Subject: Delivery robot for our restaurants

We equip chain restaurants and need a self-driving robot that carries dishes from the kitchen to the tables on four open levels. Waiters load it and choose the tables on a touchscreen. It drives there and speaks to the guests. We expect to sell 2,000 a year as a mid-priced product: it must earn its keep, but guests see it up close.

Each level carries 10 kg, 40 kg in all, with a flat area of at least 360 x 420 mm and 150 mm of clear height. Some houses want three levels with 230 mm instead. The top level should be no higher than 1,000 mm.

The robot has to pass 600 mm gaps, turn round in a 700 mm aisle and weigh under 60 kg. It drives at 1.2 m/s and must stop within 700 mm, fully loaded, on freshly mopped level tiles. Some rooms have 5 degree ramps, mopped like the rest. Soup will be spilt on it. Guests lean on things, so a 100 N sideways push at the screen must not bend the frame.

It must see chair legs and table tops. If it still touches someone, less than 50 N should stop it. The emergency stop must work even when the computers hang.

One charge lasts a 12 hour day, and eight hours refill it. Our charger gives 54.6 V at 2 A through a three-pin GX16 plug, and the robot must not drive while plugged in. Our charging station has two sprung contacts, 60 mm apart and 45 mm in from the robot's rear. They need flat pads 10 to 18 mm above the floor and 10 mm of parking error each way. Infrared labels are already on our ceilings for finding its place.

We have a sheet-metal and machining shop, a coating line and an assembly hall, with regular suppliers for castings, mouldings, pressings, profiles, rubber, wood and electronics.

## Design

**What the dining room asks**

I take the loaded robot as 92 kg: 52 kg of its own and 40 kg of dishes. Three cases govern.

- Wet stop: 1.2 m/s to rest in 700 mm needs 1.2² / (2 x 0.7) = 1.03 m/s².
- Ramp: 92 x 9.81 x sin 5° = 79 N, plus about 2 % rolling drag, 18 N, makes 97 N.
- Sideways push: 100 N at the screen, 1,174 mm up, bends the frame at its feet.

**Turning in the aisle and reaching the dishes**

| Choice | Alternative | At the brief's limits | Taken |
|---|---|---|---|
| Drive wheels at mid-length, four castors | Drive wheels 160 mm further back | The front tray corners sweep a circle of 897 mm; the aisle is 700 | Mid-length: 627 mm |
| Two legs beside the trays | Four corner posts | Posts reaching 250 mm sideways and 230 mm lengthwise sweep 680 mm, leaving 10 mm a side | Two legs; the trays stay open at both ends |
| Sprung drive wheels | Rigid wheels | At a 5° ramp's foot, a wheel between castors 320 mm apart hangs 7 mm in the air | Sprung, 9.6 mm each way |
| Arm pivot behind the axle | Pivot ahead of it | Braking unloads the tyre; the wet stop takes 0.83 m | Behind: 0.61 m |

The trays are 426 x 515 mm. The legs stand on the front posts of the chassis and lean back 8°. This brings the head over the middle of the robot and tilts the screen up towards a standing waiter.

**Grip on a mopped floor**

Each wheel hangs on an aluminium arm. Its pivot lies 92 mm behind the axle and 47 mm above the floor, and the spring presses 152 mm from the pivot. The spring's 72 N gives 72 x 152 / 92 = 119 N on the tyre. With about 35 N of the unit's own weight that makes 154 N, or 308 N for the pair.

Braking adds 47 / 92 = 0.51 of its own force to the tyre load. At a wet friction of 0.3 the pair brakes with 0.3 x 308 / (1 - 0.153) = 109 N. That is 1.18 m/s², so it stops in 0.61 m without counting castor drag.

The same geometry unloads the tyres when pulling. On a dry ramp (friction 0.6) they pull 0.6 x 308 / 1.31 = 141 N against 97 N. At the ramp's foot the arms droop 7 mm and the pair can still pull about 93 N, where about 70 N is needed. On a wet ramp they pull only 80 N, too little with a full load. Curing that takes about 372 N on the tyres, which would leave the empty robot's castors 138 N instead of 202 N. It would then rock at a lighter push, so I keep the softer spring until the base stands wider. Then stronger springs must put at least 372 N on the tyres, and still 70 x 1.17 / 0.3 = 273 N where the arms droop at a wet ramp's foot; more with ballast.

The bought 6.5 inch hub motors are rated at 7 Nm, which is 85 N each at the 82.5 mm tyre radius, or 170 N for two. Braking on a dry floor loads each tyre with 222 N down and 133 N along. At the arm's face, 39 mm inboard, that bends the hollow axle with 10.1 Nm, about 32 MPa at the edge of its flats.

**Four trays on two legs**

Each leg has an extruded core, 16 x 56 mm. If the crossbar's corners give no help, the sideways push puts about 48 Nm into each core near its foot. The section there, less two screw holes, has about 1,660 mm³, so the stress is 29 MPa, against a yield of about 170 MPa. The 6 mm steel foot sees 50 Nm and 149 MPa across its bolt holes, against a yield of 355 MPa.

Because of the lean, each level's screws lie 25.9 mm further back than those of the level below. I space the two screws of a level by the same 25.9 mm, so one bracket serves every level and both sides. Two pins under each bracket set the tray level. A fifth fixing at half height gives the three-level setting. Its top level has only 1,087 - 909 = 178 mm under the head. For 230 mm there, the middle and top trays must sit 27 and 53 mm lower, on fixings of their own and with liners that lack the pins of the present top level and of the half-height fixing; these are still to be drawn.

**Spills, shins and table tops**

A gutter on each shoulder runs under its seam with the deck and drains at both ends, beyond the upper plate. Silicone plugs close the screw wells on top. The two boards in the base lie between the gutters.

A lidar looks through a slot 138 mm above the floor and finds chair legs. Two depth cameras look up through slanted windows for table tops, and a level camera in the top of the head reads the ceiling labels. A rubber lip in front closes a tape switch.

One contact of the stop button cuts the drive supply and the other the servo driver's enable, without any computer. Relays then load the motor phases with resistors, which brake the wheels.

**Power and leads**

The 48 V, 12 Ah battery holds 576 Wh. At a mean of 40 W it lasts 14.4 h. The charger's plug must bridge a third pin, which locks the drives out; whether the restaurants' plugs do so is to be confirmed. Head power and the stop loops climb the left core and the data lead the right one. Leads pass the upper plate through grommets.

Bought: hub motors, castors, battery, servo driver, computer, sensors, touchscreen, loudspeakers, stop button, switch and charge socket.

**How 2,000 a year are made**

| Pieces | Material | Process, and what it asks |
|---|---|---|
| Bottom and upper plate | S235, 5 and 4 mm | Laser, tap, powder coat; flat |
| Castor mounts, pivot forks | S235 | Laser, bend; fork holes reamed in line |
| Feet | S355, 6 mm | Laser, bend to a 10 mm inside radius, drill |
| Battery holder, panels, light brackets | DC01, 2 mm | Laser, bend; clinch nuts where thread is needed |
| Tray brackets, 16,000 a year | DC01, 2 mm | Progressive die; one shape, with a pilot hole |
| Posts, runners | S235 bar | Saw, drill, tap |
| Pins, spring rods, seats | 11SMnPb30 | Turn from bar |
| Swing arms, axle caps | 6061-T6 | Saw, mill |
| Upright cores | 6063-T6 | Extrude, saw, drill, tap |
| Crossbar, liners | 5052-H32 | Laser; crossbar bent |
| Shells, trays | ABS | Injection mould; draft, walls of 2.5 to 3 mm |
| Contact block; windows | PA6; PC | Injection mould |
| Visor | Acrylic, 2 mm | Laser from coated sheet |
| Bumper | EPDM | Pressed and cured in a mould |
| Tray pads | Silicone, 2 mm | Steel-rule die |

**Building and servicing**

Castors, wheel units, holder and posts go onto the bottom plate, followed by the upper plate, boards and battery. The legs are bolted on and the shoulders slid down over them. Then come crossbar, covers, head, deck, skirts and trays, from the bottom up.

The battery slides out to the rear after four skirt screws and two stop screws. The power and controller boards lift out once the bottom tray and the deck are off. The shoulders come off only upwards, after the head: a cost of their closed shape round the legs.

**Check against the brief**

| Target | Verdict |
|---|---|
| 10 kg a level, 360 x 420 mm flat | Area met: 409 x 466 mm behind the front notch; the tray's sag under 10 kg is to be tested |
| 150 mm clear; 230 mm with three levels | Four levels: met, 165 mm under the tray screws. Three levels: about 257 mm on the lower two; missed on the top one, 178 mm under the head |
| Top level at most 1,000 mm | Met: 909 mm |
| 600 mm gap, 700 mm aisle | Met: 531 mm wide, 627 mm turning circle |
| Under 60 kg | 52 kg as drawn; skids, ballast, brakes, switches and the larger battery must fit into the other 8 kg, to be worked out |
| 1.2 m/s | Met: 139 rpm at the wheel; the motor's 150 W at 7 Nm means 205 rpm |
| Wet stop in 700 mm | Braking alone takes 0.61 m by calculation, which leaves 0.09 m, or 75 ms, for sensors and controls to respond; their delay is to be worked out and the whole stop tested |
| 5° ramp | Dry: met. Wet with full load: missed, 80 N against 97 N |
| 100 N push must not bend the frame | Cores and feet: met, at most 149 MPa; the upper plate round the feet is to be tested |
| Spills | To be tested |
| Sees chair legs and table tops; ceiling labels | To be tested |
| Tables chosen on a touchscreen; speech | 7 inch screen and two 5 W loudspeakers are drawn; the software is to be written, and loudness tried in a full room |
| Touch under 50 N | Estimated at 38 N at the lip; to be tested. Missed at the trays and at the base's sides and rear, which need tape switches too |
| Stop without computers | Met by the circuit; to be tested |
| 12 h day, 8 h charge | 14.4 h from a new battery at the mean power without wheel brakes, which may draw 576 / 12 - 40 = 8 W on average; at 80 % of its capacity only 11.5 h, so it needs a larger battery, yet under 2 A x 8 h = 16 Ah; 12 Ah / 2 A = 6 h plus the final taper; to be tested |
| Charger and lock-out | Met by the circuit if the plug bridges the third pin, to be confirmed; lock-out to be tested |
| Station contacts | Met: pads 48 x 36 mm, 14.2 mm above the floor; their screw heads begin only 2.7 mm outside the parking range |
| Mid-priced | Not costed; parts, moulds and assembly must be priced for 2,000 a year before release |

Weak spot still open:

- The castors are unsprung, so the robot suits flat floors. You have yet to tell me which door sills and steps it must cross; they decide whether the castors need springs.

Dangers that must go:
- Empty, a sideways push of about 202 x 125 / 1,174 = 22 N at the screen lifts one pair of castors, and 100 N would tip it over, from the front as well. To stand that, it needs skids over 100 x 1,174 / 510 = 230 mm from the middle on all four sides, and low ballast; sizes, lean and clearance at a ramp's foot are to be worked out within 600 mm and 60 kg.
- A full emergency stop rocks it forward by an estimated 5 to 7°. The braking must match the load without any computer, so that the rear castors stay down when it is empty and it stops within 700 mm when full; both are to be worked out and tested.
- With the drives cut on a ramp it creeps, at an estimated 0.35 m/s, because there is no mechanical brake. Spring-applied brakes on the drive wheels must hold it, with over 86 x 0.0825 = 7.1 Nm between them for 100 kg with ballast and dishes, once it has slowed.

None of these changes is in the model that follows. Skids, ballast, stronger springs, load-matched braking, wheel brakes, the larger battery and the added tape switches must be in before any robot is sold. One with three levels also needs the lower tray fixings first.

design.py (build123d, millimetres) builds the pieces and their assembly, and ends with product, the parts list, where each made piece names the folder of its shop programs. Its other words: bodies: what moves as one, the first standing still; joins: how the copies of a body hold; joints: a tree, each at 0 in the pose drawn; stops: copies that meet at the end of a range; rolls: how it runs on the floor; springs: their two ends; cables: drawn only; order: each copy with the way it comes from, and how far; show: about six seconds of the product at work; along: threaded on before the wire is fixed; carries: the load of its use; yearly: how many are made in a year; spec: the ratings, loads, sizes and flows of such a product; drives: what moves each axis; tools: tool points with their payload; harnesses: wires and cables with their ends, holds and runs, cut to length. Part 1 of 4:

FILE: design.py
import functools
import math

from build123d import *


# ---------------------------------------------------------------- mouldings and screws
WALL = 3  # base shells and trays
ARCH_WALL = 2.5  # head shells and upright covers
SEAM = 0.6  # gap between neighbouring shells
DRAFT = math.tan(math.radians(1))
CLEAR = {2.5: 2.9, 3: 3.4, 3.5: 3.9, 4: 4.5, 5: 5.5, 6: 6.6, 8: 9}  # clearance holes, ISO 273 medium
PILOT, BOSS = 2.7, 7  # hole and boss for a 3.5 thread-forming screw
CLINCH = {3: (6.3, 1.5, 4.2), 4: (7.9, 2, 5.4)}  # self-clinching nuts for 2 mm sheet: across, high, hole
WELL, WELL_WALL, WELL_FLOOR = 9, 2, 3  # sunk seat of a shell screw
UP = (Align.CENTER, Align.CENTER, Align.MIN)
DOWN = (Align.CENTER, Align.CENTER, Align.MAX)
SIDES = (-1, 1)  # left and right, as seen from the front

# ---------------------------------------------------------------- base skin
WIDTH, DEPTH, HEIGHT = 531, 519, 1256
FULLNESS = 3.2  # the plan is a superellipse
SKIRT_ROWS = [(10, 249, 259), (35, 250, 254.5), (60, 252, 248.5), (90, 256, 247), (130, 262, 247.5), (170, WIDTH / 2, 248), (220, 262, 247), (275, 252, 244)]  # z, half width, half depth
SKIRT_LOW, FRONT_SKIRT_LOW = 20, 51
FRONT_SEAM = [(-92, 5), (-152, 145), (-98, 280)]  # y, z: between the grey and the white skirts
REAR_SEAM = [(160, 5), (155, 145), (135, 280)]
SLOT_Z, SLOT_H, SLOT_HALF, SLOT_BACK, SILL = 138, 14, 232, -135, 32  # lidar slot and the width of its floor
ROOF, ROOF_T = 22, 2.7  # the slot's roof stiffens the band above it
LUG_D, LUG_L, LUG_PLAY = 3.5, 6, 0.4  # lugs under deck and shoulders back the grey skirt's upper edge
SHOULDER_Z = 280
# Deck, from the middle out to the upright: (bearing from the front, z) of its lower edge, outer crease, inner crease
DECK_FRONT = [
    ((0, 149), (0, -238, 160), (0, -185, 194)),
    ((7, 149.5), (29, -238, 160), (27, -185, 193)),
    ((15, 153), (62, -236, 163), (58, -184, 190)),
    ((24, 166), (105, -231, 176), (97, -183, 196)),
    ((33, 177), (146, -222, 188), (134, -182, 204)),
    ((41, 190), (180, -207, 203), (165, -179, 215)),
    ((48.5, 208), (206, -187, 223), (190, -171, 232)),
    ((56, 229), (224, -162, 250), (206, -160, 254)),
    ((62.5, 246), (233, -141, SHOULDER_Z), (213, -151, SHOULDER_Z)),
]
DECK_REAR = [
    ((180, 186), (0, 237, 200), (0, 205, 215)),
    ((173, 186), (29, 237, 200), (27, 205, 215)),
    ((165, 187), (62, 236, 201), (58, 203, 216)),
    ((155, 189), (108, 231, 203), (100, 199, 218)),
    ((144, 194), (158, 217, 208), (143, 187, 222)),
    ((132, 205), (205, 184, 219), (178, 162, 230)),
    ((120, 221), (231, 131, 235), (199, 118, 243)),
    ((108, 239), (237, 60, 255), (208, 60, 258)),
    ((96, 253), (233, -4, SHOULDER_Z), (213, 6, SHOULDER_Z)),
]
DECK_SIDE = [(71, 257), (79, 260), (87, 258)]  # lower edge under the upright
DECK_CROWN = [42, 42, 43, 40, 36, 30, 22, 12, 0]  # rise of the deck between its front and rear creases
DECK_SEAM = [(133, -260), (98, 0), (133, 260)]  # x, y: between deck and shoulder
GUTTER = [(0.5, 1.5), (-1.3, -8), (-7, -8), (-7.3, -2.5), (-9, -2.5), (-8.7, -10), (0.7, -10), (2.3, 1.5)]  # on each shoulder, under that seam: outward from it, up from the skin's underside
DRIP_BEAD = [(-3, 1.2), (-3.4, -4), (-4.7, -4), (-5, 1.2)]  # under the deck, hanging into the gutter
GUTTER_Y = range(-176, 189, 26)  # it falls to both ends and drains over the castors, past the upper plate
WINDOW_AT, WINDOW_TURN, WINDOW_L, WINDOW_W, WINDOW_T = (45, -207), 47, 38, 12, 1.5  # slanted sensor windows
WINDOW_BEVEL = 0.7  # their seats close in by this much a mm of depth, and open out again behind them
DECK_SCREWS = [(s * 78, y) for y in (-105, 166) for s in SIDES]
SHOULDER_SCREWS = [(138, -105), (172, 30), (150, 150)]
TOP_WELLS = DECK_SCREWS + [(s * x, y) for s in SIDES for x, y in SHOULDER_SCREWS]
PLUG_D, PLUG_L = 11.5, 6  # silicone plugs keep spills out of these wells

# ---------------------------------------------------------------- arch: x across, y up along the front edge from the head's seam, z forward
LEAN = 8
TAN, COS, SIN = (f(math.radians(LEAN)) for f in (math.tan, math.cos, math.sin))
NECK_Y, NECK_Z = -40, 1075
ARCH = Plane((0, NECK_Y, NECK_Z), (1, 0, 0), (0, -COS, SIN))
INNER = 215  # half of the room between the uprights
ARCH_D, BEVEL_D = 95, 10
MID = ARCH_D / 2
CREASE_X, BULGE_X = (233, 234), (250, 243.5)  # at the shoulder, at the head
FLARE, FLARE_H = 61, 50  # the rear edge sweeps back into the shoulder
MITRE = math.tan(math.radians(13))  # the seam under the head rises outward
HEAD_ROWS = [  # edge of the flat face, crease, parting line
    ((0, 163), (0, 172), (0, 189)),
    ((78, 161), (79, 170), (78, 187)),
    ((140, 156), (143, 165), (142, 179)),
    ((183, 146), (190, 154), (192, 163)),
    ((208, 125), (218, 130), (226, 135)),
    ((218, 92), (229, 94), (239, 96)),
    ((219, 50), (233, 50), (243, 50)),
    ((217, 10), (CREASE_X[1], 10), (BULGE_X[1], 10)),
    ((216, -30), (CREASE_X[1], -30), (BULGE_X[1], -30)),
]
OPENING = [(0, 30), (90, 29.5), (155, 28), (185, 23.5), (203, 13.5), (INNER - 1.5, 0)]  # underside of the head
VISOR = [(0, 156.5), (80, 154.5), (145, 149), (185, 139), (205, 121), (213, 92), (213, 70), (208, 54), (195, 45.5), (175, 42.5), (130, 41), (65, 40.5), (0, 40.5)]
VISOR_T, FACE_T = 2, 4.4
SCREEN_W, SCREEN_H, SCREEN_U = 165, 100, 100  # 7 inch panel
SCREEN_T, FILM_T = 9, 0.25  # it is laminated to the back of the visor, which is its cover lens
TOP_WINDOW = (42, 32, 8)  # long, wide, high
TOP_Y = 33
FACE_SCREWS = [(s * x, u) for s in SIDES for x, u in ((180, 62), (102, 128))]  # front shell to crossbar
HEAD_SCREWS = [(s * x, u) for s in SIDES for x, u in ((178, 118), (135, 62))]  # rear shell to front shell
STOP_AT, STOP_HOLE = (-128, 124), 16.2  # 16 mm panel device
LINER_T = 2

# ---------------------------------------------------------------- trays
TRAY_W, TRAY_L, TRAY_R = 426, 515, 55
TRAY_Y = (DEPTH - TRAY_L) / 2
TRAY_PITCH = 184
TRAY_Z = [343 + k * TRAY_PITCH for k in range(4)]  # undersides
TRAY_LEVELS = [*TRAY_Z, sum(TRAY_Z) / 4]  # with the fixing for three taller levels
TRAY_FLOOR, TRAY_RIM, RIM_W = 12, 16, 8
NOTCH = (74, 55, 32)  # half width at the mouth and at the root, depth
FENCE = [(TRAY_RIM - 1, -204, 204, 3.6), (30, -203, 185, 3), (38, -200, 90, 2.7), (42, -150, -20, 2.4)]  # z, front end, rear end, thickness
COVER_SCREWS = [(z + 28 - NECK_Z + MID * SIN) / COS for z in TRAY_Z]  # along the upright, behind the fences
LINER_SCREWS = COVER_SCREWS[::3]
RIB_T, RIB_PITCH = 1.8, 30
PAD_T = 2
TRAY_SCREW_X, TRAY_SCREW_Y = 187, 135
BRACKET_SLOT = 6  # in these slots a tray's two brackets are set to the room between the coated liners
BRACKET_PILOT = 4  # hole for the die's pilots
BRACKET_L, BRACKET_W, BRACKET_H, BRACKET_T, BRACKET_R, BRACKET_DROP = 320, 40, 32, 2, 5, 21
REST_D, REST_L, REST_PITCH = 5, 8, 66  # each bracket stands level on two pins in the liner
REST_HEAD, REST_RIBS, REST_RIB = (6.5, 0.6), 12, 0.3  # head behind the liner, and the knurl that bites into it

# ---------------------------------------------------------------- chassis
PLATE, PLATE_Z, PLATE_T = (242, 249), 25, 5  # half width and half depth, ground clearance, thickness
FLOOR = PLATE_Z + PLATE_T
UPPER_Z, UPPER_T = 180, 4  # upper plate
UPPER_TOP = UPPER_Z + UPPER_T
UPPER_X, UPPER_FRONT, UPPER_REAR = 236, -150, 180  # its outline
POST, POST_X, POST_Y, POST_CROSS, POST_TAP = 20, 190, 108, 40, 19  # square posts between the plates
POSTS = [(s * POST_X, t * POST_Y) for t in SIDES for s in SIDES]
SIDE_SEATS = [(POST_X + POST / 2, t * POST_Y, z) for t in SIDES for z in (FLOOR + POST_CROSS, UPPER_Z - POST_CROSS)]
SHEET = 2  # light brackets
PANEL_Y = 230  # outer faces of the front bracket and the rear panel
FRONT_FOOT, REAR_FOOT = (58, PANEL_Y - 26), (86, PANEL_Y + 15)  # half width and edge: the front one is bent inward, the rear one outward
FRONT_SCREWS, REAR_SCREWS = [(x, PANEL_Y - 17) for x in (-48, 0, 48)], [(x, PANEL_Y + 8.5) for x in (-56, 0, 56)]
PANEL_SCREWS = [(x, -y) for x, y in FRONT_SCREWS] + REAR_SCREWS
FRONT_SEATS = [(s * 110, -PANEL_Y, 89) for s in SIDES]  # the two holes in the grey skirt
REAR_SEATS = [(s * 118, PANEL_Y, z) for s in SIDES for z in (80, 164)]
PORT_W, PORT_H, PORT_Z, PORT_X = 96, 44, 148, 24
SPEAKERS = [(s * 78, 152) for s in SIDES]
BUMPER, BUMPER_LOW, BUMPER_HIGH, BUMPER_END = (253, DEPTH / 2), 18, 50, -118
BUMPER_T, BUMPER_LAP = 3, 15  # thickness and width of the flange under the plate
BUMPER_RAKE = 18  # its ends lean forward with the seam of the side skirts
BUMPER_BEARINGS = (-58, -41, -22, -7, 7, 22, 41, 58)  # of its screws, from the front
BUMPER_ROWS = [(BUMPER_LOW, 3), (PLATE_Z, 2.5), (BUMPER_HIGH - 3, 0), (BUMPER_HIGH, 2)]  # z, inset: the lip meets an obstacle first
FOLD_T, FOLD_GAP = 2, 1  # the lip stands on a thin fold, clear of the carrier, and so moves back onto the switch at a light push
STRIP_T, STRIP_GAP = 4, 0.8  # tape switch behind the lip
SPACER = (8, 4.3, 2.5)  # across, bore, high: the bumper's screws clamp through these

# ---------------------------------------------------------------- wheels and suspension
TRACK, WHEEL_R, TYRE_W, RIM_R = 410, 82.5, 46, 66  # 6.5 inch hub motor
AXLE_D, AXLE_FLATS, AXLE_BORE = 17, 14, 10  # hollow axle
STATOR_R, STACK, TEETH, POLES, MAGNET_T = 54.5, 24, 27, 30, 3.5  # inside the motor
HUB_BEARING, HUB_BEARINGS = (17, 35, 10), (-29, 11)  # 6003, and where each begins along the axle
HUB_FACE, HUB_BOSS_R, SENSOR_Z = 1 - TYRE_W / 2, HUB_BEARING[1] / 2 + 9, -18  # the cover's inner face and bearing boss, and the sensor board beside the winding
HALL, HALL_PLAY, HALL_FIRST, HALL_PITCH = (1.5, 4, 9), 0.2, 60, 3 * 360 / TEETH  # Hall sensors face the magnets from the mouth of every third slot
HALLS = PolarLocations(STATOR_R - (HALL[0] + HALL_PLAY) / 2, 3, HALL_FIRST, 3 * HALL_PITCH).locations
ENCODER, ENCODER_R, ENCODER_RING_D, ENCODER_GAP = (6, 5, 1.5), 30, 66, 0.5  # the chip reads a multipole ring on the cover
WHEEL_GAP = (173, 88)  # notch in the bottom plate
# The arm leads from a low pivot: braking presses the wheel down, and driving off cannot jack the body up
ARM_X, ARM_W, ARM_TOP, ARM_H, ARM_END = 146, 40, 82, 25, -80
HEEL_H, HEEL_L, TAIL_T, TAIL_Y = 45, 20, 10, -34  # the heel holds the pivot, the thin end the spring
AXLE_END = ARM_X - ARM_W / 2 - 2
PIVOT_Y, PIVOT_D, SWING = 92, 10, 6  # the arm swings so many degrees each way
PIVOT_Z, ARM_HEEL = ARM_TOP - HEEL_H + HEEL_L / 2, PIVOT_Y + HEEL_L / 2
BUSH_OD, BUSH_L, BUSH_FLANGE, BUSH_T = 12, 15, 18, 1  # flanged plain bush 10 x 12 x 15
FORK_T, FORK_IN, FORK_END, FORK_R = 4, ARM_W + 2 * BUSH_T + 0.6, 66, 10
FORK_SCREWS = [(s * 8, y) for y in (74, 92) for s in SIDES]
PIN_AF, PIN_HEAD, PIN_PLAY, PIN_END_D, PIN_END, PIN_PLAIN, PIN_HOLE = 14, 5, 0.08, 6, 13, 2.5, 6.1
PIN_RELIEF = 0.5  # the head stands clear of its cheek, so that only the shoulder seats
PIN_SHANK = FORK_IN + FORK_T + PIN_RELIEF
CAP_L, CAP_H, CAP_GAP = 46, 15, 1
GROOVE_W, GROOVE_DEEP = AXLE_D + 0.1, (AXLE_FLATS - CAP_GAP) / 2  # for the axle, in arm and cap
CAP_SCREWS = [(s * 11, t * 15.5) for s in SIDES for t in SIDES]
ROD_Y, ROD_D, ROD_L, ROD_TAP = -60, 10, 132, 14  # spring rod
ROD_END_D, ROD_FLATS, ROD_FLAT_L, ROD_PLAIN = 8, 6, 6, 4  # its M8 end is long enough to start the nut on the free spring, and has flats to hold it by
SPRING_D, SPRING_WIRE, SPRING_COILS, SPRING_L, SPRING_FREE, SPRING_SUNK = 28, 2.5, 9, 70, 97, 3  # 72 N as fitted, which puts 154 N on the tyre
SPRING_Z = ARM_TOP - ARM_H + TAIL_T - SPRING_SUNK
ROD_SLOT, SPRING_POCKET, ROD_SLOT_Y = (19, 14), (SPRING_D + 5, SPRING_D + 2), ROD_Y - 1.5  # long and wide, in the arm, which draws back as it rises into the bump stop
SEAT_D, SEAT_T, SPIGOT_D, SPIGOT_L, SEAT_BORE = 31, 4, 22, 5, 8.2
ROD_SHOULDER = SPRING_Z + SPRING_L - SPIGOT_L - FLOOR  # the nut draws the seat down onto this, which sets the preload
DROOP_D, DROOP_T, BUMP_D, BUMP_L, RUBBER_BORE = 28, 10, 20, 48.5, ROD_D - 0.5  # rubber stops
CASTOR_X, CASTOR_Y, CASTOR_H, CASTOR_R, CASTOR_W, TRAIL = 125, 160, 88, 32.5, 24, 22  # 65 mm plate castors
CASTORS = [(s * CASTOR_X, t * CASTOR_Y) for t in SIDES for s in SIDES]
CASTOR_PLATE, CASTOR_PITCH, CASTOR_T, CASTOR_ROOM = 64, 50, 2.5, 58
MOUNT_T, MOUNT_W, MOUNT_END = 3, 68, 86
MOUNT_SCREWS = [(s * 77, t * 10) for s in SIDES for t in SIDES]
CHAIN_AT = (100, -40)
CHAIN_X, CHAIN_BALL, CHAIN_DRAG = 11, 3.2, 12  # the chain hangs beside its screw, and this length of it drags on the floor

# ---------------------------------------------------------------- frame of the arch
CORE_X, CORE_T, CORE_W, CORE_WALL, CORE_TOP, CORE_LINE = INNER + LINER_T, 16, 56, 4, 78, 13  # screws stand CORE_LINE to each side of the middle
FOOT_T, FOOT_R, FOOT_L, FOOT_H, FOOT_Y = 6, 10, 60, 66, (-150, -72)
FOOT_BOLTS = [(x, y) for x in (168, POST_X) for y in (-138, -84)]
FOOT_LEVELS = (UPPER_TOP + 28, UPPER_TOP + 56)
WEB_D, WEB_T, WEB_LOW, WEB_TOP = 14, 3, 37, 146  # crossbar
BAR_LEVELS = (48, 69)
HEAD_BOSS, HEAD_PILOT = 20, 2  # depth at which the bosses of the two head shells meet, and how far they enter each other

# ---------------------------------------------------------------- electrics
BATTERY = (120, 220, 80)  # 48 V 12 Ah
RUNNER, RUNNER_X, RUNNER_Y, RUNNER_PITCH = (20, 284, 10), 27, 40, 220  # on these the battery slides out through the rear panel, over screws and dock wires
RUNNER_SCREWS = [(s * RUNNER_X, RUNNER_Y + t * RUNNER_PITCH / 2) for s in SIDES for t in SIDES]
BATTERY_Z, BATTERY_PLAY = FLOOR + RUNNER[2], 0.8
FOAM, FOAM_FITTED, FOAM_Z = (66, 22, 6), 4, BATTERY_Z + 18
DOOR = (BATTERY[0] + 4, BATTERY[2] + 3)  # the battery's way through the rear panel
KEEPER_Y, KEEPER_W, KEEPER_H, KEEPER_EAR = BATTERY[1] / 2 + FOAM_FITTED, 70, 24, 20  # channel that reaches in through it and holds the battery
KEEPER_SCREWS = [(s * (DOOR[0] + KEEPER_EAR) / 2, PANEL_Y, FOAM_Z) for s in SIDES]
HOLDER_IN, HOLDER_L, HOLDER_END, HOLDER_TONGUE = BATTERY[0] / 2 + BATTERY_PLAY, 160, 85, 76
HOLDER_TOP = BATTERY_Z + BATTERY[2] + BATTERY_PLAY + SHEET
HOLDER_SCREWS = [(s * 76, t * 60) for s in SIDES for t in SIDES]
LIP_L, LIP_SLOPE = 27, 12  # the holder's rear lip leads the battery in and lifts the cable ties clear of it
LIP = Plane(Pos(0, HOLDER_L / 2 + 8, HOLDER_TOP - SHEET - FLOOR) * Rot(LIP_SLOPE, 0, 0))
HOLDER_TIES = {"power": (-20, 16), "CAN": (22, 16)}  # on the lip
DRIVER, DRIVER_BODY, DRIVER_SCREWS = (97, 150, 31), 124, [(s * 43, t * 69) for s in SIDES for t in SIDES]
COMPUTER, COMPUTER_Y = (110, 80, 26), -62
COMPUTER_SCREWS = [(s * 61, t * 30) for s in SIDES for t in SIDES]
EAR_T = 3  # fixing flanges of the bought units
SHELF_Z, SHELF_T = CASTOR_H + MOUNT_T, 3
LIDAR_Z = SHELF_Z + SHELF_T
SHELF_SCREWS = [(s * 83, -CASTOR_Y + t * 16) for s in SIDES for t in SIDES]
LIDAR_Y, LIDAR_W, LIDAR_H = -182, 60, 56  # scans through the slot
LIDAR_SCREWS = [(s * 36, t * 22) for s in SIDES for t in SIDES]
TONGUE_SLOPE, TONGUE_Y, TONGUE_L, TONGUE_W, CAMERA_DOWN = 32, -164.5, 66, 138, 40.3  # bracket of the depth cameras
TONGUE = Plane((0, TONGUE_Y, UPPER_TOP + SHEET), (1, 0, 0), (0, -math.sin(math.radians(TONGUE_SLOPE)), math.cos(math.radians(TONGUE_SLOPE))))
TONGUE_SCREWS = [(s * 30, -143.5) for s in SIDES]
DEPTH_CAMERA, DEPTH_CAMERA_PITCH = (44, 13, 10), 30
SKY_Z, SKY_BODY, SKY_EAR = 1226, 36, 25  # ceiling camera
BLOCK, BLOCK_Y, BLOCK_SCREW = (156, 38, 10), 216, 68  # dock contact block
CONTACT, CONTACT_X, CONTACT_TAB = (48, 36, 0.8), 30, (6.3, 18)  # the tab takes a 6.3 mm flag terminal, under the battery's way
CONTACT_SCREWS = [(s * 16, -9) for s in SIDES]
GROMMETS, GROMMET_HOLE, GROMMET_BORE = [(-48, 159), (0, 159), (48, 159), (0, -119), (114, 16), (-114, 62), (114, 62)], 25, 19
TIE_BRIDGES = {"left": (-150, 0, 0), "right": (140, -58, 90)}  # x, y, turn
BOARD_T, BOARD_R, STANDOFF = 1.6, 3, 8
POWER_BOARD, POWER_AT = (172, 84), (0, 100)  # both boards lie between the gutters, under the deck, and lift out when it is off
CONTROL_BOARD, CONTROL_AT = (96, 70), (38, 17)
FACE_BOARD, FACE_BOARD_U, RIBBON_U = (116, 64), 108, 57
AERIAL, AERIAL_AT = (40, 12, 1), (120, 125)
SHROUD = 2  # sockets stand this far out of their units
SOCKETS = {  # kind, middle of the foot and way out on the unit, width and height
    "Battery": {"power": ("XT60", (0, BATTERY[1] / 2, 40), (0, 1, 0), 20, 12)},
    "Servo driver": {
        "power": ("XT30", (HOLDER_TIES["power"][0], DRIVER_BODY / 2, 11), (0, 1, 0), 13, 8),
        "CAN": ("JST PH 3", (HOLDER_TIES["CAN"][0], DRIVER_BODY / 2, 11), (0, 1, 0), 9, 6),
        "enable": ("JST PH 2", (0, DRIVER_BODY / 2, 20), (0, 1, 0), 7, 6),
        **{f"motor {k}": ("MR30", (s * DRIVER[0] / 2, 25, 15), (s, 0, 0), 14, 8) for k, s in enumerate(SIDES, 1)},
        **{f"encoder {k}": ("JST PH 8", (s * DRIVER[0] / 2, -25, 15), (s, 0, 0), 19, 6) for k, s in enumerate(SIDES, 1)},
    },
    "Computer": {
        "power": ("Micro-Fit 2", (-44, COMPUTER[1] / 2, 14), (0, 1, 0), 10, 9),
        "serial": ("JST PH 6", (-26, COMPUTER[1] / 2, 16), (0, 1, 0), 15, 6),
        "head": ("USB-A", (COMPUTER[0] / 2, 0, 12), (1, 0, 0), 16, 8),
        "lidar": ("JST GH 4", (0, -COMPUTER[1] / 2, 16), (0, -1, 0), 9, 5),
        **{f"camera {k}": ("JST GH 5", (s * 36, -COMPUTER[1] / 2, 12), (0, -1, 0), 10, 5) for k, s in enumerate(SIDES, 1)},
    },
    "Lidar": {"data": ("JST GH 4", (0, LIDAR_W / 2, 22), (0, 1, 0), 9, 5)},
    "Depth camera": {"data": ("JST SH 5", (DEPTH_CAMERA[0] / 2, 0, 4), (1, 0, 0), 7, 4)},
    "Ceiling camera": {"data": ("JST GH 4", (SKY_BODY / 2, 0, 10.5), (1, 0, 0), 9, 5)},
}

# ---------------------------------------------------------------- panel parts as sold
STOP_D = 16  # threaded body in the hole
STOP_COLLAR = 20  # collar diameter
STOP_COLLAR_H = 5  # collar height
STOP_HEAD = 30  # mushroom head diameter
STOP_HEAD_H = 14  # head height
STOP_RISE = 27  # head's top above the panel, without a key
STOP_TRAVEL = 4  # travel to the latch
STOP_PANEL = 2
STOP_MAX_PANEL = 3.5  # thickest panel
STOP_NUT = 20  # fixing ring diameter
STOP_NUT_H = 4  # fixing ring height
STOP_DEEP = 28  # depth behind the panel's front, without solder tabs
STOP_BLOCK_W = 8.8  # width of one contact block
STOP_BLOCK_L = 17.8  # length of the contact blocks
STOP_BLOCKS = 2  # contact blocks side by side
STOP_TERM_W = 2.8  # solder tab's width (0: screw terminals)
STOP_TERM_T = 0.5  # solder tab's thickness
STOP_TERM_L = 6  # solder tab's length
SPEAKER_W = 52  # frame's width, both ways
SPEAKER_DEEP = 32  # depth behind the flange
SPEAKER_CUT = 48  # cut-out
SPEAKER_PITCH = 42  # between the screw holes, both ways
SPEAKER_HOLE = 3.4  # screw hole
SPEAKER_TRAY = 18  # basket depth
SPEAKER_MAG = 40  # magnet diameter
SPEAKER_MAG_T = 8  # magnet thickness
SPEAKER_MAG_ID = 20  # magnet's hole
SPEAKER_PLATE = 3  # thickness of each steel plate at the magnet
SWITCH_HOLE = 20  # hole in the panel
SWITCH_BEZEL = 23  # bezel's diameter
SWITCH_LIP = 2  # bezel's height above the panel
SWITCH_PANEL_MIN = 0.8  # thinnest panel
SWITCH_PANEL_MAX = 2.5  # thickest panel
SWITCH_DEPTH = 14  # body behind the panel's front, without terminals
SWITCH_BALL = 16.6  # rocker's diameter
SWITCH_TIP = 10  # rocker's tilt to either side
SWITCH_TABS = [(0, -3.5), (0, 3.5)]  # terminals' places
SWITCH_TAB = 4.8  # terminals' width
SWITCH_TAB_T = 0.8  # terminals' thickness
SWITCH_TAB_L = 8  # terminals' length
CHARGE_RING = 3  # pins on the circle
CHARGE_PC = 7.6  # pins' circle
CHARGE_PIND = 2  # pin diameter
CHARGE_THREAD = 16  # thread, pitch 1 mm
CHARGE_FRONT = 11.5  # from the panel's back to the front end
CHARGE_FLANGE = 19  # flange diameter
CHARGE_FT = 2.5  # flange thickness
CHARGE_REAR = 16  # diameter behind the flange
CHARGE_BACK = 7.5  # from the panel's back to the insert's end
CHARGE_CUP = 4.5  # length of the solder cups
CHARGE_L = 23.5  # length overall
CHARGE_INSIDE = 13.2  # bore for the plug
CHARGE_NUT = 18  # nut across flats
CHARGE_NUTT = 2  # nut thickness


# ================================================================ outlines and bodies
def both_sides(half):
    """A row of points from the middle outward, with its mirror image before it."""
    return [Vector(-p[0], *tuple(p)[1:]) for p in map(tuple, half[:0:-1])] + [Vector(*p) for p in half]


def curve(points):
    return Edge.make_spline(points, parameters=list(range(len(points))))


def closed(edge, *corners):
    """An open curve, closed by straight lines through the corners."""
    run = [edge @ 1, *map(Vector, corners), edge @ 0]
    return Wire([edge, *(Edge.make_line(a, b) for a, b in zip(run, run[1:]))])


def ring_through(half, steps=None):
    """A closed smooth outline through points that run from the middle plane round the right side and back to it."""
    right = Edge.make_spline(half, [(1, 0, 0), (-1, 0, 0)], parameters=steps)
    return Wire([right, right.mirror(Plane.YZ)])


def on_plan(bearing, a, b, z=0):
    s, c = math.sin(math.radians(bearing)), -math.cos(math.radians(bearing))
    r = (abs(s / a) ** FULLNESS + abs(c / b) ** FULLNESS) ** (-1 / FULLNESS)
    return Vector(r * s, r * c, z)


def plan(a, b, z=0):
    """The base's rounded outline, a and b to each side."""
    return ring_through([on_plan(10 * k, a, b, z) for k in range(19)], list(range(19)))


def on_skirt(bearing, z):
    low, high = next(pair for pair in zip(SKIRT_ROWS, SKIRT_ROWS[1:]) if z <= pair[1][0])
    f = (z - low[0]) / (high[0] - low[0])
    return on_plan(bearing, *(p + (q - p) * f for p, q in zip(low[1:], high[1:])), z)


def peg(at, way, d, length, draft=DRAFT):
    """A round boss or core pin that is d across at its tip and grows along way."""
    return Solid.make_cone(d / 2, d / 2 + draft * length, length, Plane(at, z_dir=way))


def wells(seats, way, length, screw=4):
    """Sunk screw seats that stand on the frame: their bosses, and the bores in them."""
    way = Vector(way)
    bosses = [peg(at, way, WELL + 2 * WELL_WALL, length) for at in seats]
    bores = [peg(Vector(at) + way * WELL_FLOOR, way, WELL, length).fuse(peg(Vector(at) - way, way, CLEAR[screw], WELL_FLOOR + 2)) for at in seats]
    return bosses, bores


def bent(corners, t, r=None):
    """The section of a bent sheet: the corners run along one face, the metal lies to their left, r is the inside radius."""
    r, p = r or t, [Vector(c) for c in corners]
    ways = [(b - a).normalized() for a, b in zip(p, p[1:])]
    left = [Vector(-w.Y, w.X) for w in ways]
    q = [c + (m + n) * (t / (1 + m.dot(n))) for c, m, n in zip(p, left[:1] + left, left + left[-1:])]
    face = Face(Wire.make_polygon(p + q[::-1]))
    for k in range(1, len(p) - 1):
        inside, outside = (q[k], p[k]) if ways[k - 1].cross(ways[k]).Z > 0 else (p[k], q[k])
        for corner, radius in ((inside, r), (outside, r + t)):
            face = face.fillet_2d(radius, [face.vertices().sort_by_distance(corner)[0]])
    return face


def at(point, way=(0, 0, 1)):
    """A place whose z points along way."""
    return Plane(point, z_dir=way).location


@functools.cache
def skirt_body(wall=0):
    rows = [(z + (k == len(SKIRT_ROWS) - 1) * wall / 3 - (k == 0) * wall / 3, a, b) for k, (z, a, b) in enumerate(SKIRT_ROWS)]
    return Solid.make_loft([plan(a - 0.92 * wall, b - 0.92 * wall, z) for z, a, b in rows])


def deck_edge(grow=1.0, lift=0.0, z=None, rows=None):
    """The saddle line on which deck and skirts meet: front, right, rear and left curve."""
    if rows is None:
        front, rear = (both_sides([on_skirt(*r[0]) for r in table]) for table in (DECK_FRONT, DECK_REAR))
        rows = front, [on_skirt(*r) for r in DECK_SIDE], rear
    front, side, rear = ([Vector(p.X * grow, p.Y * grow, p.Z + lift if z is None else z) for p in row] for row in rows)
    side = [front[-1], *side, rear[-1]]
    return [curve(front), curve(side), curve(rear), curve([Vector(-p.X, p.Y, p.Z) for p in side])]


def bands(*rings):
    return [Face.make_surface_from_curves(a, b) for low, high in zip(rings, rings[1:]) for a, b in zip(low, high)]


def sewn(faces):
    return Solid(Shell(faces)).fix()


@functools.cache
def above_skirts():
    rings = deck_edge(0.5, z=SLOT_Z), deck_edge(0.9, -SEAM), deck_edge(1.1, -SEAM), deck_edge(1.1, z=SHOULDER_Z + 20)
    return sewn([Face(Wire(rings[0])), *bands(*rings), Face(Wire(rings[-1]))])


def sunk(rows, wall):
    """A net of points moved inward by wall, mitred at its creases."""
    out = []
    for i, row in enumerate(rows):
        out.append([])
        for j, p in enumerate(row):
            along = (row[min(j + 1, len(row) - 1)] - row[max(j - 1, 0)]).normalized()
            normals = [along.cross(rows[k + 1][j] - rows[k][j]).normalized() for k in (i - 1, i) if 0 <= k < len(rows) - 1]
            q = p - (normals[0] + normals[-1]) * (wall / (1 + normals[0].dot(normals[-1])))
            out[-1].append(q + along * ((SHOULDER_Z + 1 - q.Z) / along.Z) if p.Z > SHOULDER_Z - 0.01 else q)
    return out


@functools.cache
def deck_body(wall):
    """Deck and shoulders as one solid; with wall, the room under them, open under each upright."""
    (low_f, out_f, in_f), (low_r, out_r, in_r) = ([both_sides([on_skirt(*r[0]) for r in t]), both_sides([r[1] for r in t]), both_sides([r[2] for r in t])] for t in (DECK_FRONT, DECK_REAR))
    crown = DECK_CROWN[:0:-1] + DECK_CROWN
    dish = [[a + (b - a) * (k / 8) + Vector(0, 0, c * (1 - abs(k / 4 - 1) ** 2.6)) for a, b, c in zip(in_f, in_r, crown)] for k in range(9)]
    rows = [low_f, out_f, *dish, out_r, low_r]
    arc = Edge.make_three_point_arc(out_f[-1], (BULGE_X[0], (out_f[-1].Y + out_r[-1].Y) / 2, SHOULDER_Z), out_r[-1])
    top = [arc @ f + Vector(-1.1 * wall, 0, bool(wall)) for f in (0.25, 0.5, 0.75)]
    side = [on_skirt(*r) - Vector(wall, 0, wall / 3) for r in DECK_SIDE]
    rows = sunk(rows, wall) if wall else rows
    edge, crease = (rows[0], side, rows[-1]), deck_edge(rows=(rows[1], top, rows[-2]))
    rings = [crease, deck_edge(rows=edge), *([deck_edge(z=SLOT_Z - 30, rows=edge)] if wall else [deck_edge(0.95), deck_edge(0.9, z=SLOT_Z - 20)])]
    dish = Shell.make_loft([Wire([curve(r)]) for r in rows[2:-2]]).face()
    faces = [dish, *bands([curve(rows[2]), curve(rows[-3])], crease[::2]), *bands(*rings)]
    level = [e for f in faces for e in f.edges() if min((e @ t).Z for t in (0, 0.5, 1)) > SHOULDER_Z - 0.01]
    return sewn([*faces, *(Face(w) for w in Wire.combine(level, 1e-3)), Face(Wire(rings[-1]))])


def skirt_end(seam, way, gap):
    """All that lies beyond a skirt seam toward the front (way -1) or the rear; the cut is square to the wall."""
    def section(x):
        shift = way * (gap + (abs(x) - SKIRT_ROWS[1][1]) * 0.3)
        return closed(Edge.make_three_point_arc(*((x, y + shift, z) for y, z in seam)), (x, way * DEPTH, seam[-1][1]), (x, way * DEPTH, seam[0][1]))
    return Solid.make_loft([section(x) for x in (-280, -200, 200, 280)], ruled=True)


def deck_flank(side, gap):
    """All that lies outside the seam between the deck and one shoulder."""
    seam = Edge.make_three_point_arc(*((side * (x + gap), y) for x, y in DECK_SEAM))
    return Solid.extrude(Face(closed(seam, (side * WIDTH, DECK_SEAM[-1][1]), (side * WIDTH, DECK_SEAM[0][1]))), (0, 0, 2 * SHOULDER_Z))


def on_deck(x, y, wall=0):
    """Point and normal of the deck's skin, or with wall, of its underside."""
    return max(deck_body(wall).find_intersection_points(Axis((x, y, 0), (0, 0, 1))), key=lambda hit: hit[0].Z)


def along_seam(section, side):
    """A strip of this section that follows the seam between the deck and one shoulder."""
    seam, rings = Edge.make_three_point_arc(*DECK_SEAM), []
    for y in GUTTER_Y:
        x = seam.arc_center.X - math.sqrt(seam.radius ** 2 - y ** 2)
        z = on_deck(x, y, WALL)[0].Z
        rings.append(Wire.make_polygon([(side * (x + out), y + 3 * DRAFT * up * y / GUTTER_Y[-1], z + up) for out, up in section]))
    return Solid.make_loft(rings)


def skirt_lugs(rows, sides):
    """Lugs that hang just inside the grey skirt, at these rows of the deck's front edge."""
    lugs = []
    for (bearing, z), *_ in rows:
        for side in sides:
            out = on_plan(side * bearing, 1, 1)
            point, normal = max(skirt_body(WALL).find_intersection_points(Axis((0, 0, z), out)), key=lambda hit: hit[0].dot(out))
            lugs.append(peg(point - normal * (LUG_D / 2 + LUG_PLAY) - Vector(0, 0, LUG_L), (0, 0, 1), LUG_D, 6 * LUG_L))
    return lugs


@functools.cache
def window_plane(side):
    """Tangent to the deck in the middle of a sensor window, x along the window."""
    point, normal = on_deck(side * WINDOW_AT[0], WINDOW_AT[1])
    across = Vector(0, 1, 0).cross(normal).normalized()
    return Plane(point, across.rotate(Axis((0, 0, 0), normal), side * WINDOW_TURN), normal)


def window_outline(z, play=0.0):
    grow = 2 * ((abs(z + WINDOW_T) - WINDOW_T) * WINDOW_BEVEL + play)
    return Pos(0, 0, z) * SlotOverall(WINDOW_L + grow, WINDOW_W + grow, mode=Mode.PRIVATE).face()


def front_edge(z):
    """y of the arch's front face at height z."""
    return NECK_Y + (z - NECK_Z) * TAN


def flare(z):
    return FLARE * math.exp((SHOULDER_Z - z) / FLARE_H)


def in_arch(x, y, z):
    return ARCH.to_local_coords(Vector(x, y, z))


@functools.cache
def upright_body(wall=0):
    """The right upright, lofted through level sections: a bevel, a crowned flank and a second bevel."""
    def section(z):
        f = (z - SHOULDER_Z) / (NECK_Z - SHOULDER_Z)
        crease, bulge = (a + (b - a) * f - wall for a, b in (CREASE_X, BULGE_X))
        steep = math.hypot(1, flare(z) / FLARE_H - TAN)
        y0, y1 = front_edge(z) + 1.15 * wall, front_edge(z) + ARCH_D / COS + flare(z) - 1.12 * wall * steep
        x, slope = INNER + 0.3 - wall, BEVEL_D / (CREASE_X[1] - INNER)
        near, far = slope * (x - INNER), slope * (crease - INNER)
        flank = Edge.make_three_point_arc(in_arch(crease, y0 + far, z), in_arch(bulge, (y0 + y1) / 2, z), in_arch(crease, y1 - far, z))
        return closed(flank, in_arch(x, y1 - near, z), in_arch(x, y0 + near, z))
    rises = (SEAM - wall / 2, 18, 40, 70, 110, 160, 220, 290, 370, 450, 530, 610, 680, 740, 790, 825 + wall)
    return Solid.make_loft([section(SHOULDER_Z + h) for h in rises])


@functools.cache
def head_body(wall=0, face=0):
    """The front half of the head: a flat face, a bevel and a crown up to the parting line. With wall, the room in it."""
    def ring(depth, steep=None):
        s = max(depth - BEVEL_D, 0) / (MID - BEVEL_D)
        points, slopes = [], []
        for edge, crease, parting in (map(Vector, row) for row in HEAD_ROWS):
            if depth < BEVEL_D:
                points.append(edge + (crease - edge) * (depth / BEVEL_D))
                slopes.append((crease - edge).length / BEVEL_D)
            else:
                points.append(crease + (parting - crease) * (1.9 * s - 0.9 * s * s))
                slopes.append((parting - crease).length * (1.9 - 1.8 * s) / (MID - BEVEL_D))
        points, slopes = both_sides(points), slopes[:0:-1] + slopes
        ways = [(points[min(k + 1, len(points) - 1)] - points[max(k - 1, 0)]).normalized() for k in range(len(points))]
        return closed(curve([p + Vector(w.Y, -w.X) * wall * math.hypot(1, g) - Vector(0, 0, depth) for p, w, g in zip(points, ways, slopes)]))
    crease = BEVEL_D + 0.55 * wall
    crown = [ring(crease + (MID + bool(wall) - crease) * k / 3) for k in range(4)]
    return Solid.make_loft([ring(face), crown[0]], ruled=True).fuse(Solid.make_loft(crown))


def under_head(wall=0):
    """The arch's opening and the mitred seams, with draft from the parting line."""
    def section(z):
        grow = wall + 1.2 * DRAFT * (z + MID)
        points = both_sides(OPENING)
        ways = [(points[min(k + 1, len(points) - 1)] - points[max(k - 1, 0)]).normalized() for k in range(len(points))]
        vault = curve([p + Vector(-w.Y, w.X) * grow + Vector(0, 0, z) for p, w in zip(points, ways)])
        x, u, _ = vault @ 1
        corners = [(x + 1, -60, z)] if wall else [(x + 60, u + 60 * MITRE, z), (x + 60, -60, z)]
        return closed(vault, *corners, *((-a, b, c) for a, b, c in corners[::-1]))
    return Solid.make_loft([section(2), section(-MID - 2)], ruled=True)


def visor_outline(grow=0.0, z=0.0):
    middle, a, b = (VISOR[0][1] + VISOR[-1][1]) / 2, max(x for x, _ in VISOR), (VISOR[0][1] - VISOR[-1][1]) / 2
    return Face(ring_through([Vector(x * (1 + grow / a), middle + (u - middle) * (1 + grow / b), z) for x, u in VISOR[::-1]]))


def tray_outline(inset, z):
    """Plan of a tray with its front notch, inset from the edge."""
    (mouth, root, deep), x, y = NOTCH, TRAY_W / 2 - inset, TRAY_L / 2 - inset
    shift = inset * math.tan(math.atan2(deep, mouth - root) / 2)
    half = [(root + shift, deep - y, 12 + inset), (mouth + shift, -y, 22 - inset), (x, -y, TRAY_R - inset), (x, y, TRAY_R - inset)]
    corners = half + [(-a, b, r) for a, b, r in half[::-1]]
    face = Face(Wire.make_polygon([(a, b, z) for a, b, _ in corners]))
    for a, b, r in corners:
        face = face.fillet_2d(r, [face.vertices().sort_by_distance((a, b, z))[0]])
    return face


def tray_layer(inset, z0, z1, lean):
    """A drafted slab of the tray's plan; lean 1 narrows it upward."""
    return Solid.make_loft([tray_outline(inset, z0).outer_wire(), tray_outline(inset + lean * 1.5 * DRAFT * (z1 - z0), z1).outer_wire()], ruled=True)


# ================================================================ base shells
def slot_ledge(z, thick, deep):
    """A drafted ledge inside the grey skirt, along one edge of the lidar slot."""
    with BuildPart(mode=Mode.PRIVATE) as ledge:
        for y, grow in ((-DEPTH / 2, 3), (SLOT_BACK, 0)):
            with BuildSketch(Plane.XZ.offset(-y)):
                with Locations((0, z)):
                    Rectangle(2 * SLOT_HALF - 14 + grow, thick + grow)
        loft()
        add(Pos(0, deep) * skirt_body(), mode=Mode.SUBTRACT)
    return ledge.part


def make_front_skirt():
    bosses, bores = wells(FRONT_SEATS, (0, -1, 0), 30)
    sill, roof = slot_ledge(SLOT_Z - SLOT_H / 2 + 1, 4.5, SILL), slot_ledge(SLOT_Z + SLOT_H / 2 - 1, 2 * ROOF_T, ROOF)
    with BuildPart() as skirt:
        add(skirt_body())
        add(skirt_end(FRONT_SEAM, -1, SEAM / 2), mode=Mode.INTERSECT)
        add(skirt_body(WALL).cut(*bosses, sill, roof), mode=Mode.SUBTRACT)
        add([above_skirts(), *bores], mode=Mode.SUBTRACT)
        split(bisect_by=Plane((0, -DEPTH / 2, FRONT_SKIRT_LOW), z_dir=(0, -0.7 * DRAFT, 1)))
        for y, grow in ((-DEPTH / 2, 1), (SLOT_BACK, -2)):  # lidar slot
            with BuildSketch(Plane.XZ.offset(-y)):
                with Locations((0, SLOT_Z)):
                    RectangleRounded(2 * SLOT_HALF + grow, SLOT_H + grow, 4)
        loft(mode=Mode.SUBTRACT)
    return skirt.part


def make_rear_skirt():
    bosses, bores = wells(REAR_SEATS, (0, 1, 0), 30)
    with BuildPart(mode=Mode.PRIVATE) as collar:  # round the switch and the charge socket
        with BuildSketch(Plane.XZ.offset(-DEPTH / 2)):
            with Locations((0, PORT_Z)):
                SlotOverall(PORT_W + 2 * WELL_WALL, PORT_H + 2 * WELL_WALL)
        extrude(amount=DEPTH / 2 - PANEL_Y - 0.5, taper=4)
    with BuildPart() as skirt:
        add(skirt_body())
        add(skirt_end(REAR_SEAM, 1, SEAM / 2), mode=Mode.INTERSECT)
        add(skirt_body(WALL).cut(*bosses, collar.part), mode=Mode.SUBTRACT)
        add([above_skirts(), *bores], mode=Mode.SUBTRACT)
        split(bisect_by=Plane((0, DEPTH / 2, SKIRT_LOW - 1), z_dir=(0, 0.7 * DRAFT, 1)))
        with BuildSketch(Plane.XZ.offset(-DEPTH / 2)):
            with Locations((0, PORT_Z)):
                SlotOverall(PORT_W, PORT_H)
        extrude(amount=DEPTH / 2 - PANEL_Y, taper=4, mode=Mode.SUBTRACT)
        with BuildSketch(Plane.XZ.offset(-DEPTH / 2)):  # loudspeaker grilles, which also let air in
            with Locations(*SPEAKERS):
                with GridLocations(0, 9, 1, 5):
                    SlotOverall(46, 5.5)
        extrude(amount=20, taper=2, mode=Mode.SUBTRACT)
    return skirt.part


@functools.cache
def make_right_skirt():
    bosses, bores = wells(SIDE_SEATS, (1, 0, 0), 75)
    with BuildPart() as skirt:
        add(skirt_body())
        split(bisect_by=Plane.YZ.offset(POST_X))
        add([skirt_end(FRONT_SEAM, -1, -SEAM / 2), skirt_end(REAR_SEAM, 1, -SEAM / 2)], mode=Mode.SUBTRACT)
        add(skirt_body(WALL).cut(*bosses), mode=Mode.SUBTRACT)
        add([above_skirts(), *bores], mode=Mode.SUBTRACT)
        split(bisect_by=Plane((WIDTH / 2, 0, SKIRT_LOW - 0.5), z_dir=(DRAFT, 0, 1)))
    return skirt.part


def make_left_skirt():
    with BuildPart() as skirt:
        mirror(make_right_skirt(), Plane.YZ)
    return skirt.part


def make_deck():
    bosses, bores = wells([(x, y, UPPER_TOP) for x, y in DECK_SCREWS], (0, 0, 1), 80)
    windows = [[window_plane(side) * window_outline(z, 0.1) for z in (1.5, -WINDOW_T, -WALL - 2)] for side in SIDES]
    with BuildPart() as deck:
        add(deck_body(0))
        add([deck_flank(side, -SEAM / 2) for side in SIDES], mode=Mode.SUBTRACT)
        add(deck_body(WALL).cut(*bosses, *skirt_lugs(DECK_FRONT[3:4], SIDES)), mode=Mode.SUBTRACT)
        add([along_seam(DRIP_BEAD, side) for side in SIDES])
        add(bores, mode=Mode.SUBTRACT)
        for window in windows:
            loft(window, ruled=True, mode=Mode.SUBTRACT)
    return deck.part


@functools.cache
def make_right_shoulder():
    bosses, bores = wells([(x, y, UPPER_TOP) for x, y in SHOULDER_SCREWS], (0, 0, 1), 90)
    with BuildPart() as shoulder:
        add(deck_body(0))
        add(deck_flank(1, SEAM / 2), mode=Mode.INTERSECT)
        add(deck_body(WALL).cut(*bosses, *skirt_lugs(DECK_FRONT[5:8:2], [1])), mode=Mode.SUBTRACT)
        add(along_seam(GUTTER, 1))
        add(bores, mode=Mode.SUBTRACT)
    return shoulder.part


def make_left_shoulder():
    with BuildPart() as shoulder:
        mirror(make_right_shoulder(), Plane.YZ)
    return shoulder.part


def make_sensor_window():
    outlines = [window_outline(0), window_outline(-WINDOW_T)]
    with BuildPart() as window:
        loft(outlines)
    return window.part


def make_bumper():
    (a, b), under, trough, fold = BUMPER, PLATE_Z - BUMPER_T, BUMPER_LOW + FOLD_T, FOLD_GAP + FOLD_T
    with BuildPart() as bumper:
        loft([Face(plan(a - inset, b - inset, z)) for z, inset in BUMPER_ROWS], ruled=True)
        extrude(Face(plan(PLATE[0] + STRIP_T + STRIP_GAP, PLATE[1] + STRIP_T + STRIP_GAP, trough)), BUMPER_HIGH, (0, 0, 1), mode=Mode.SUBTRACT)
        extrude(Face(plan(PLATE[0] + fold, PLATE[1] + fold, trough)), PLATE_Z - trough, (0, 0, 1))
        extrude(Face(plan(PLATE[0] + FOLD_GAP, PLATE[1] + FOLD_GAP, under)), under, (0, 0, -1), mode=Mode.SUBTRACT)
        extrude(Face(plan(PLATE[0] - BUMPER_LAP, PLATE[1] - BUMPER_LAP)), BUMPER_HIGH, (0, 0, 1), mode=Mode.SUBTRACT)  # flange under the plate
        split(bisect_by=Plane((0, BUMPER_END, PLATE_Z), z_dir=(0, -1, -math.tan(math.radians(BUMPER_RAKE)))))
        with Locations(*[(x, y, PLATE_Z) for x, y in BUMPER_SCREWS]):
            Hole(SPACER[0] / 2 - 0.15)  # grips the spacer
    return bumper.part


# ================================================================ arch shells
@functools.cache
def make_right_cover():
    tips = [(CORE_X + CORE_T, u, -MID) for u in COVER_SCREWS]
    with BuildPart() as cover:
        add(upright_body())
        add(upright_body(ARCH_WALL).cut(*(peg(tip, (1, 0, 0), BOSS, 20) for tip in tips)), mode=Mode.SUBTRACT)  # bosses stand on the core
        add([peg(tip, (1, 0, 0), PILOT + 0.1, BULGE_X[1] - tip[0] - ARCH_WALL + 0.9 * (BULGE_X[1] - BULGE_X[0]) * tip[1] / (NECK_Z - SHOULDER_Z), -0.55 * DRAFT) for tip in tips], mode=Mode.SUBTRACT)
        split(bisect_by=Plane((OPENING[-1][0], -SEAM / 2, 0), z_dir=(MITRE, -1, 0)))
    return cover.part


def make_left_cover():
    with BuildPart() as cover:
        mirror(make_right_cover(), Plane.YZ)
    return cover.part


def top_opening():
    """Room for the level top window, half in each head shell."""
    plane = Plane((0, HEAD_ROWS[0][1][1], -MID), (1, 0, 0), (0, 1, 0))
    return Solid.extrude(plane * Face(Wire([Edge.make_ellipse(TOP_WINDOW[0] / 2 + 0.5, TOP_WINDOW[1] / 2 + 0.8)])), plane.z_dir * 30)

def make_head_front():
    tips = [(x, u, -WEB_D) for x, u in FACE_SCREWS] + [(x, u, -HEAD_BOSS) for x, u in HEAD_SCREWS]
    with BuildPart() as shell:
        add(head_body())
        add(under_head(), mode=Mode.SUBTRACT)
        add(head_body(ARCH_WALL, FACE_T).cut(under_head(ARCH_WALL), *(peg(tip, (0, 0, 1), BOSS - 0.5, -tip[2]) for tip in tips)), mode=Mode.SUBTRACT)
        add([peg(tip, (0, 0, 1), PILOT + 0.1, -tip[2] - FACE_T, -0.55 * DRAFT) for tip in tips], mode=Mode.SUBTRACT)
        loft([visor_outline(0.25, -VISOR_T), visor_outline(0.4, 1)], mode=Mode.SUBTRACT)
        with BuildSketch():  # the screen stands in this opening, behind the visor
            with Locations((0, SCREEN_U)):
                RectangleRounded(SCREEN_W + 2, SCREEN_H + 2, 2)
        extrude(amount=-FACE_T - 1, taper=2, mode=Mode.SUBTRACT)
        add(top_opening(), mode=Mode.SUBTRACT)
    return shell.part


def make_head_rear():
    parting = Plane.XY.offset(-MID)
    seats, tips = ([(x, u, -depth) for x, u in HEAD_SCREWS] for depth in (HEAD_BOSS, HEAD_BOSS - HEAD_PILOT))
    bosses, bores = wells(tips, (0, 0, -1), ARCH_D)[0], wells(seats, (0, 0, -1), ARCH_D, 3.5)[1]
    with BuildPart() as shell:
        add(head_body().cut(under_head()).mirror(parting))
        add(head_body(ARCH_WALL, ARCH_WALL).cut(under_head(ARCH_WALL)).mirror(parting).cut(*bosses), mode=Mode.SUBTRACT)
        add([peg(tip, (0, 0, -1), WELL + 2 * WELL_WALL, MID + tip[2]) for tip in tips])
        add([*bores, top_opening()], mode=Mode.SUBTRACT)
        add([peg(seat, (0, 0, 1), BOSS - 0.3, HEAD_PILOT + 1, 0.25) for seat in seats], mode=Mode.SUBTRACT)  # these centre the front shell's bosses
        with BuildSketch(Plane.XY.offset(-ARCH_D)):
            with Locations(STOP_AT):
                Circle(STOP_HOLE / 2 + 0.1)
            with Locations((0, SCREEN_U)):  # vents over the interface board
                with GridLocations(0, 10, 1, 6):
                    SlotOverall(90, 3)
        extrude(amount=ARCH_WALL + 0.2, taper=2, mode=Mode.SUBTRACT)
    return shell.part


def make_visor():
    with BuildPart() as visor:
        extrude(visor_outline(), VISOR_T, (0, 0, -1))
    return visor.part


def make_top_window():
    long, wide, high = TOP_WINDOW
    with BuildPart() as window:
        for wall, mode in ((0, Mode.ADD), (1.5, Mode.SUBTRACT)):
            for z, inset in ((0, wall), (high - wall, wall + 0.3)):
                with BuildSketch(Plane.XY.offset(z)):
                    Ellipse(long / 2 - inset, wide / 2 - inset)
            loft(mode=mode)
    return window.part


# ================================================================ trays
def make_tray():
    under = TRAY_FLOOR - WALL
    feet = [(s * TRAY_SCREW_X, t * TRAY_SCREW_Y, 0) for s in SIDES for t in SIDES]
    with BuildPart(mode=Mode.PRIVATE) as ribs:
        for plane, pitch, count in ((Plane.YZ, RIB_PITCH, 15), (Plane.XZ, 2 * TRAY_SCREW_X / 3, 4)):
            with BuildSketch(plane):
                with GridLocations(pitch, 0, count, 1):
                    Polygon((0.15 - RIB_T / 2, -2), (RIB_T / 2 - 0.15, -2), (RIB_T / 2 + 0.1, TRAY_RIM), (-RIB_T / 2 - 0.1, TRAY_RIM), align=None)
            extrude(amount=TRAY_L, both=True)
        add([peg(Vector(foot) - Vector(0, 0, 2), (0, 0, 1), BOSS - 0.5, under + 2) for foot in feet])
        add(peg((0, 0, -2), (0, 0, 1), 4, under + 2))  # the melt enters here
    groove = tray_layer(2.8, under, TRAY_RIM - WALL, 1).cut(tray_layer(RIM_W - 2.4, under - 1, TRAY_RIM, -1))
    with BuildPart() as tray:
        add(tray_layer(0, 0, TRAY_RIM, 1))
        add(tray_layer(RIM_W, TRAY_FLOOR, TRAY_RIM + 1, -6), mode=Mode.SUBTRACT)
        fillet(tray.edges().group_by(Axis.Z)[-1], 2)
        for side in SIDES:  # fences along the sides
            for z, front, rear, t in FENCE:
                with BuildSketch(Plane.XY.offset(z)):
                    with Locations((side * (TRAY_W / 2 - 2.8), (front + rear) / 2)):
                        Rectangle(t, rear - front)
            loft(ruled=True)
        add(tray_layer(2.5, -1, under, 1).cut(ribs.part), mode=Mode.SUBTRACT)
        add(groove.cut(ribs.part), mode=Mode.SUBTRACT)
        add([peg(foot, (0, 0, 1), PILOT + 0.1, under, -0.55 * DRAFT) for foot in feet], mode=Mode.SUBTRACT)
    return tray.part


def make_tray_pad():
    with BuildPart() as pad:
        extrude(tray_outline(RIM_W + 0.5, 0), PAD_T, (0, 0, 1))
    return pad.part


def core_line(z):
    """y of the two screws that stand side by side in an upright at height z."""
    return [front_edge(z) + MID / COS + s * TRAY_PITCH * TAN / 2 for s in SIDES]


def make_tray_bracket():
    section = Plane.XZ * bent([(0, -BRACKET_H), (0, 0), (-BRACKET_W, 0)], BRACKET_T)
    with BuildPart() as bracket:
        extrude(section, BRACKET_L / 2, both=True)
        fillet(bracket.edges().filter_by(Axis.X).group_by(Axis.Z)[0] + bracket.edges().filter_by(Axis.Z).group_by(Axis.X)[0], BRACKET_R)
        with BuildSketch():
            with Locations(*[(TRAY_SCREW_X - INNER, t * TRAY_SCREW_Y) for t in SIDES]):
                SlotOverall(BRACKET_SLOT, CLEAR[3.5])
            with Locations((TRAY_SCREW_X - INNER, 0)):
                Circle(BRACKET_PILOT / 2)
        extrude(amount=-BRACKET_T, mode=Mode.SUBTRACT)
        with Locations(*[at((0, t * y, -BRACKET_DROP), (1, 0, 0)) for y in BRACKET_HOLES for t in SIDES]):  # each level uses its own pair
            Hole(CLEAR[6] / 2)
    return bracket.part


# ================================================================ chassis
def make_bottom_plate():
    outline = Face(plan(*PLATE))
    tapped = {
        5: [(x + a, y + b) for x, y in CASTORS for a, b in MOUNT_SCREWS] + HOLDER_SCREWS,
        4: PANEL_SCREWS + BUMPER_SCREWS + [(s * BLOCK_SCREW, BLOCK_Y) for s in SIDES] + [CHAIN_AT],
    }
    plain = {8: POSTS, 6: [(s * ARM_X, ROD_Y) for s in SIDES], 5: RUNNER_SCREWS, 4: [(s * ARM_X + x, y) for s in SIDES for x, y in FORK_SCREWS]}
    with BuildPart() as plate:
        with BuildSketch():
            add(outline)
            with Locations(*CASTORS):
                Circle(CASTOR_ROOM, mode=Mode.SUBTRACT)
            with Locations(*[(s * (WHEEL_GAP[0] + 50), 0) for s in SIDES]):
                RectangleRounded(100, 2 * WHEEL_GAP[1], 12, mode=Mode.SUBTRACT)
            with Locations(*[(s * CONTACT_X, BLOCK_Y - BLOCK[1] / 2 - 3) for s in SIDES]):  # the contacts' tabs come up here
                RectangleRounded(20, 16, 4, mode=Mode.SUBTRACT)
            for d, spots in (*tapped.items(), *((CLEAR[m], spots) for m, spots in plain.items())):
                with Locations(*spots):
                    Circle(d / 2, mode=Mode.SUBTRACT)
        extrude(amount=PLATE_T, dir=(0, 0, 1))
    return plate.part


def board_holes(size, middle=(0, 0)):
    """One in each corner, and two more half way along a long board."""
    columns = (-1, 0, 1) if size[0] > 150 else SIDES
    return [(middle[0] + s * (size[0] / 2 - 5), middle[1] + t * (size[1] / 2 - 5)) for s in columns for t in SIDES]


def make_upper_plate():
    holes = {
        CLEAR[8]: POSTS,
        CLEAR[6]: [(s * x, y) for s in SIDES for x, y in FOOT_BOLTS],
        GROMMET_HOLE: GROMMETS,
        4: TOP_WELLS + TONGUE_SCREWS,
        3: board_holes(POWER_BOARD, POWER_AT) + board_holes(CONTROL_BOARD, CONTROL_AT) + [(x, COMPUTER_Y + y) for x, y in COMPUTER_SCREWS],
    }
    half = [(UPPER_X, UPPER_FRONT), (UPPER_X, POST_Y + 12), (POST_X - 20, UPPER_REAR)]
    with BuildPart() as plate:
        with BuildSketch() as outline:
            Polygon(*half, *((-x, y) for x, y in half[::-1]), align=None)
            fillet(outline.vertices(), 5)
            for d, spots in holes.items():
                with Locations(*spots):
                    Circle(d / 2, mode=Mode.SUBTRACT)
            with Locations(*[Location((x, y), turn) for x, y, turn in TIE_BRIDGES.values()]):
                with GridLocations(12, 0, 2, 1):
                    SlotOverall(10, 5, rotation=90, mode=Mode.SUBTRACT)
        extrude(amount=UPPER_T)
    return plate.part


def make_post():
    length = UPPER_Z - FLOOR
    with BuildPart() as post:
        Box(POST, POST, length, align=UP)
        with Locations(at((0, 0, length)), at((0, 0, 0), (0, 0, -1))):
            Cylinder(4, POST_TAP, align=DOWN, mode=Mode.SUBTRACT)  # M8
            Cylinder(3.4, POST_TAP + 4, align=DOWN, mode=Mode.SUBTRACT)
        with Locations(*[at((0, 0, z), (1, 0, 0)) for z in (POST_CROSS, length - POST_CROSS)]):
            Hole(2)  # M4
    return post.part
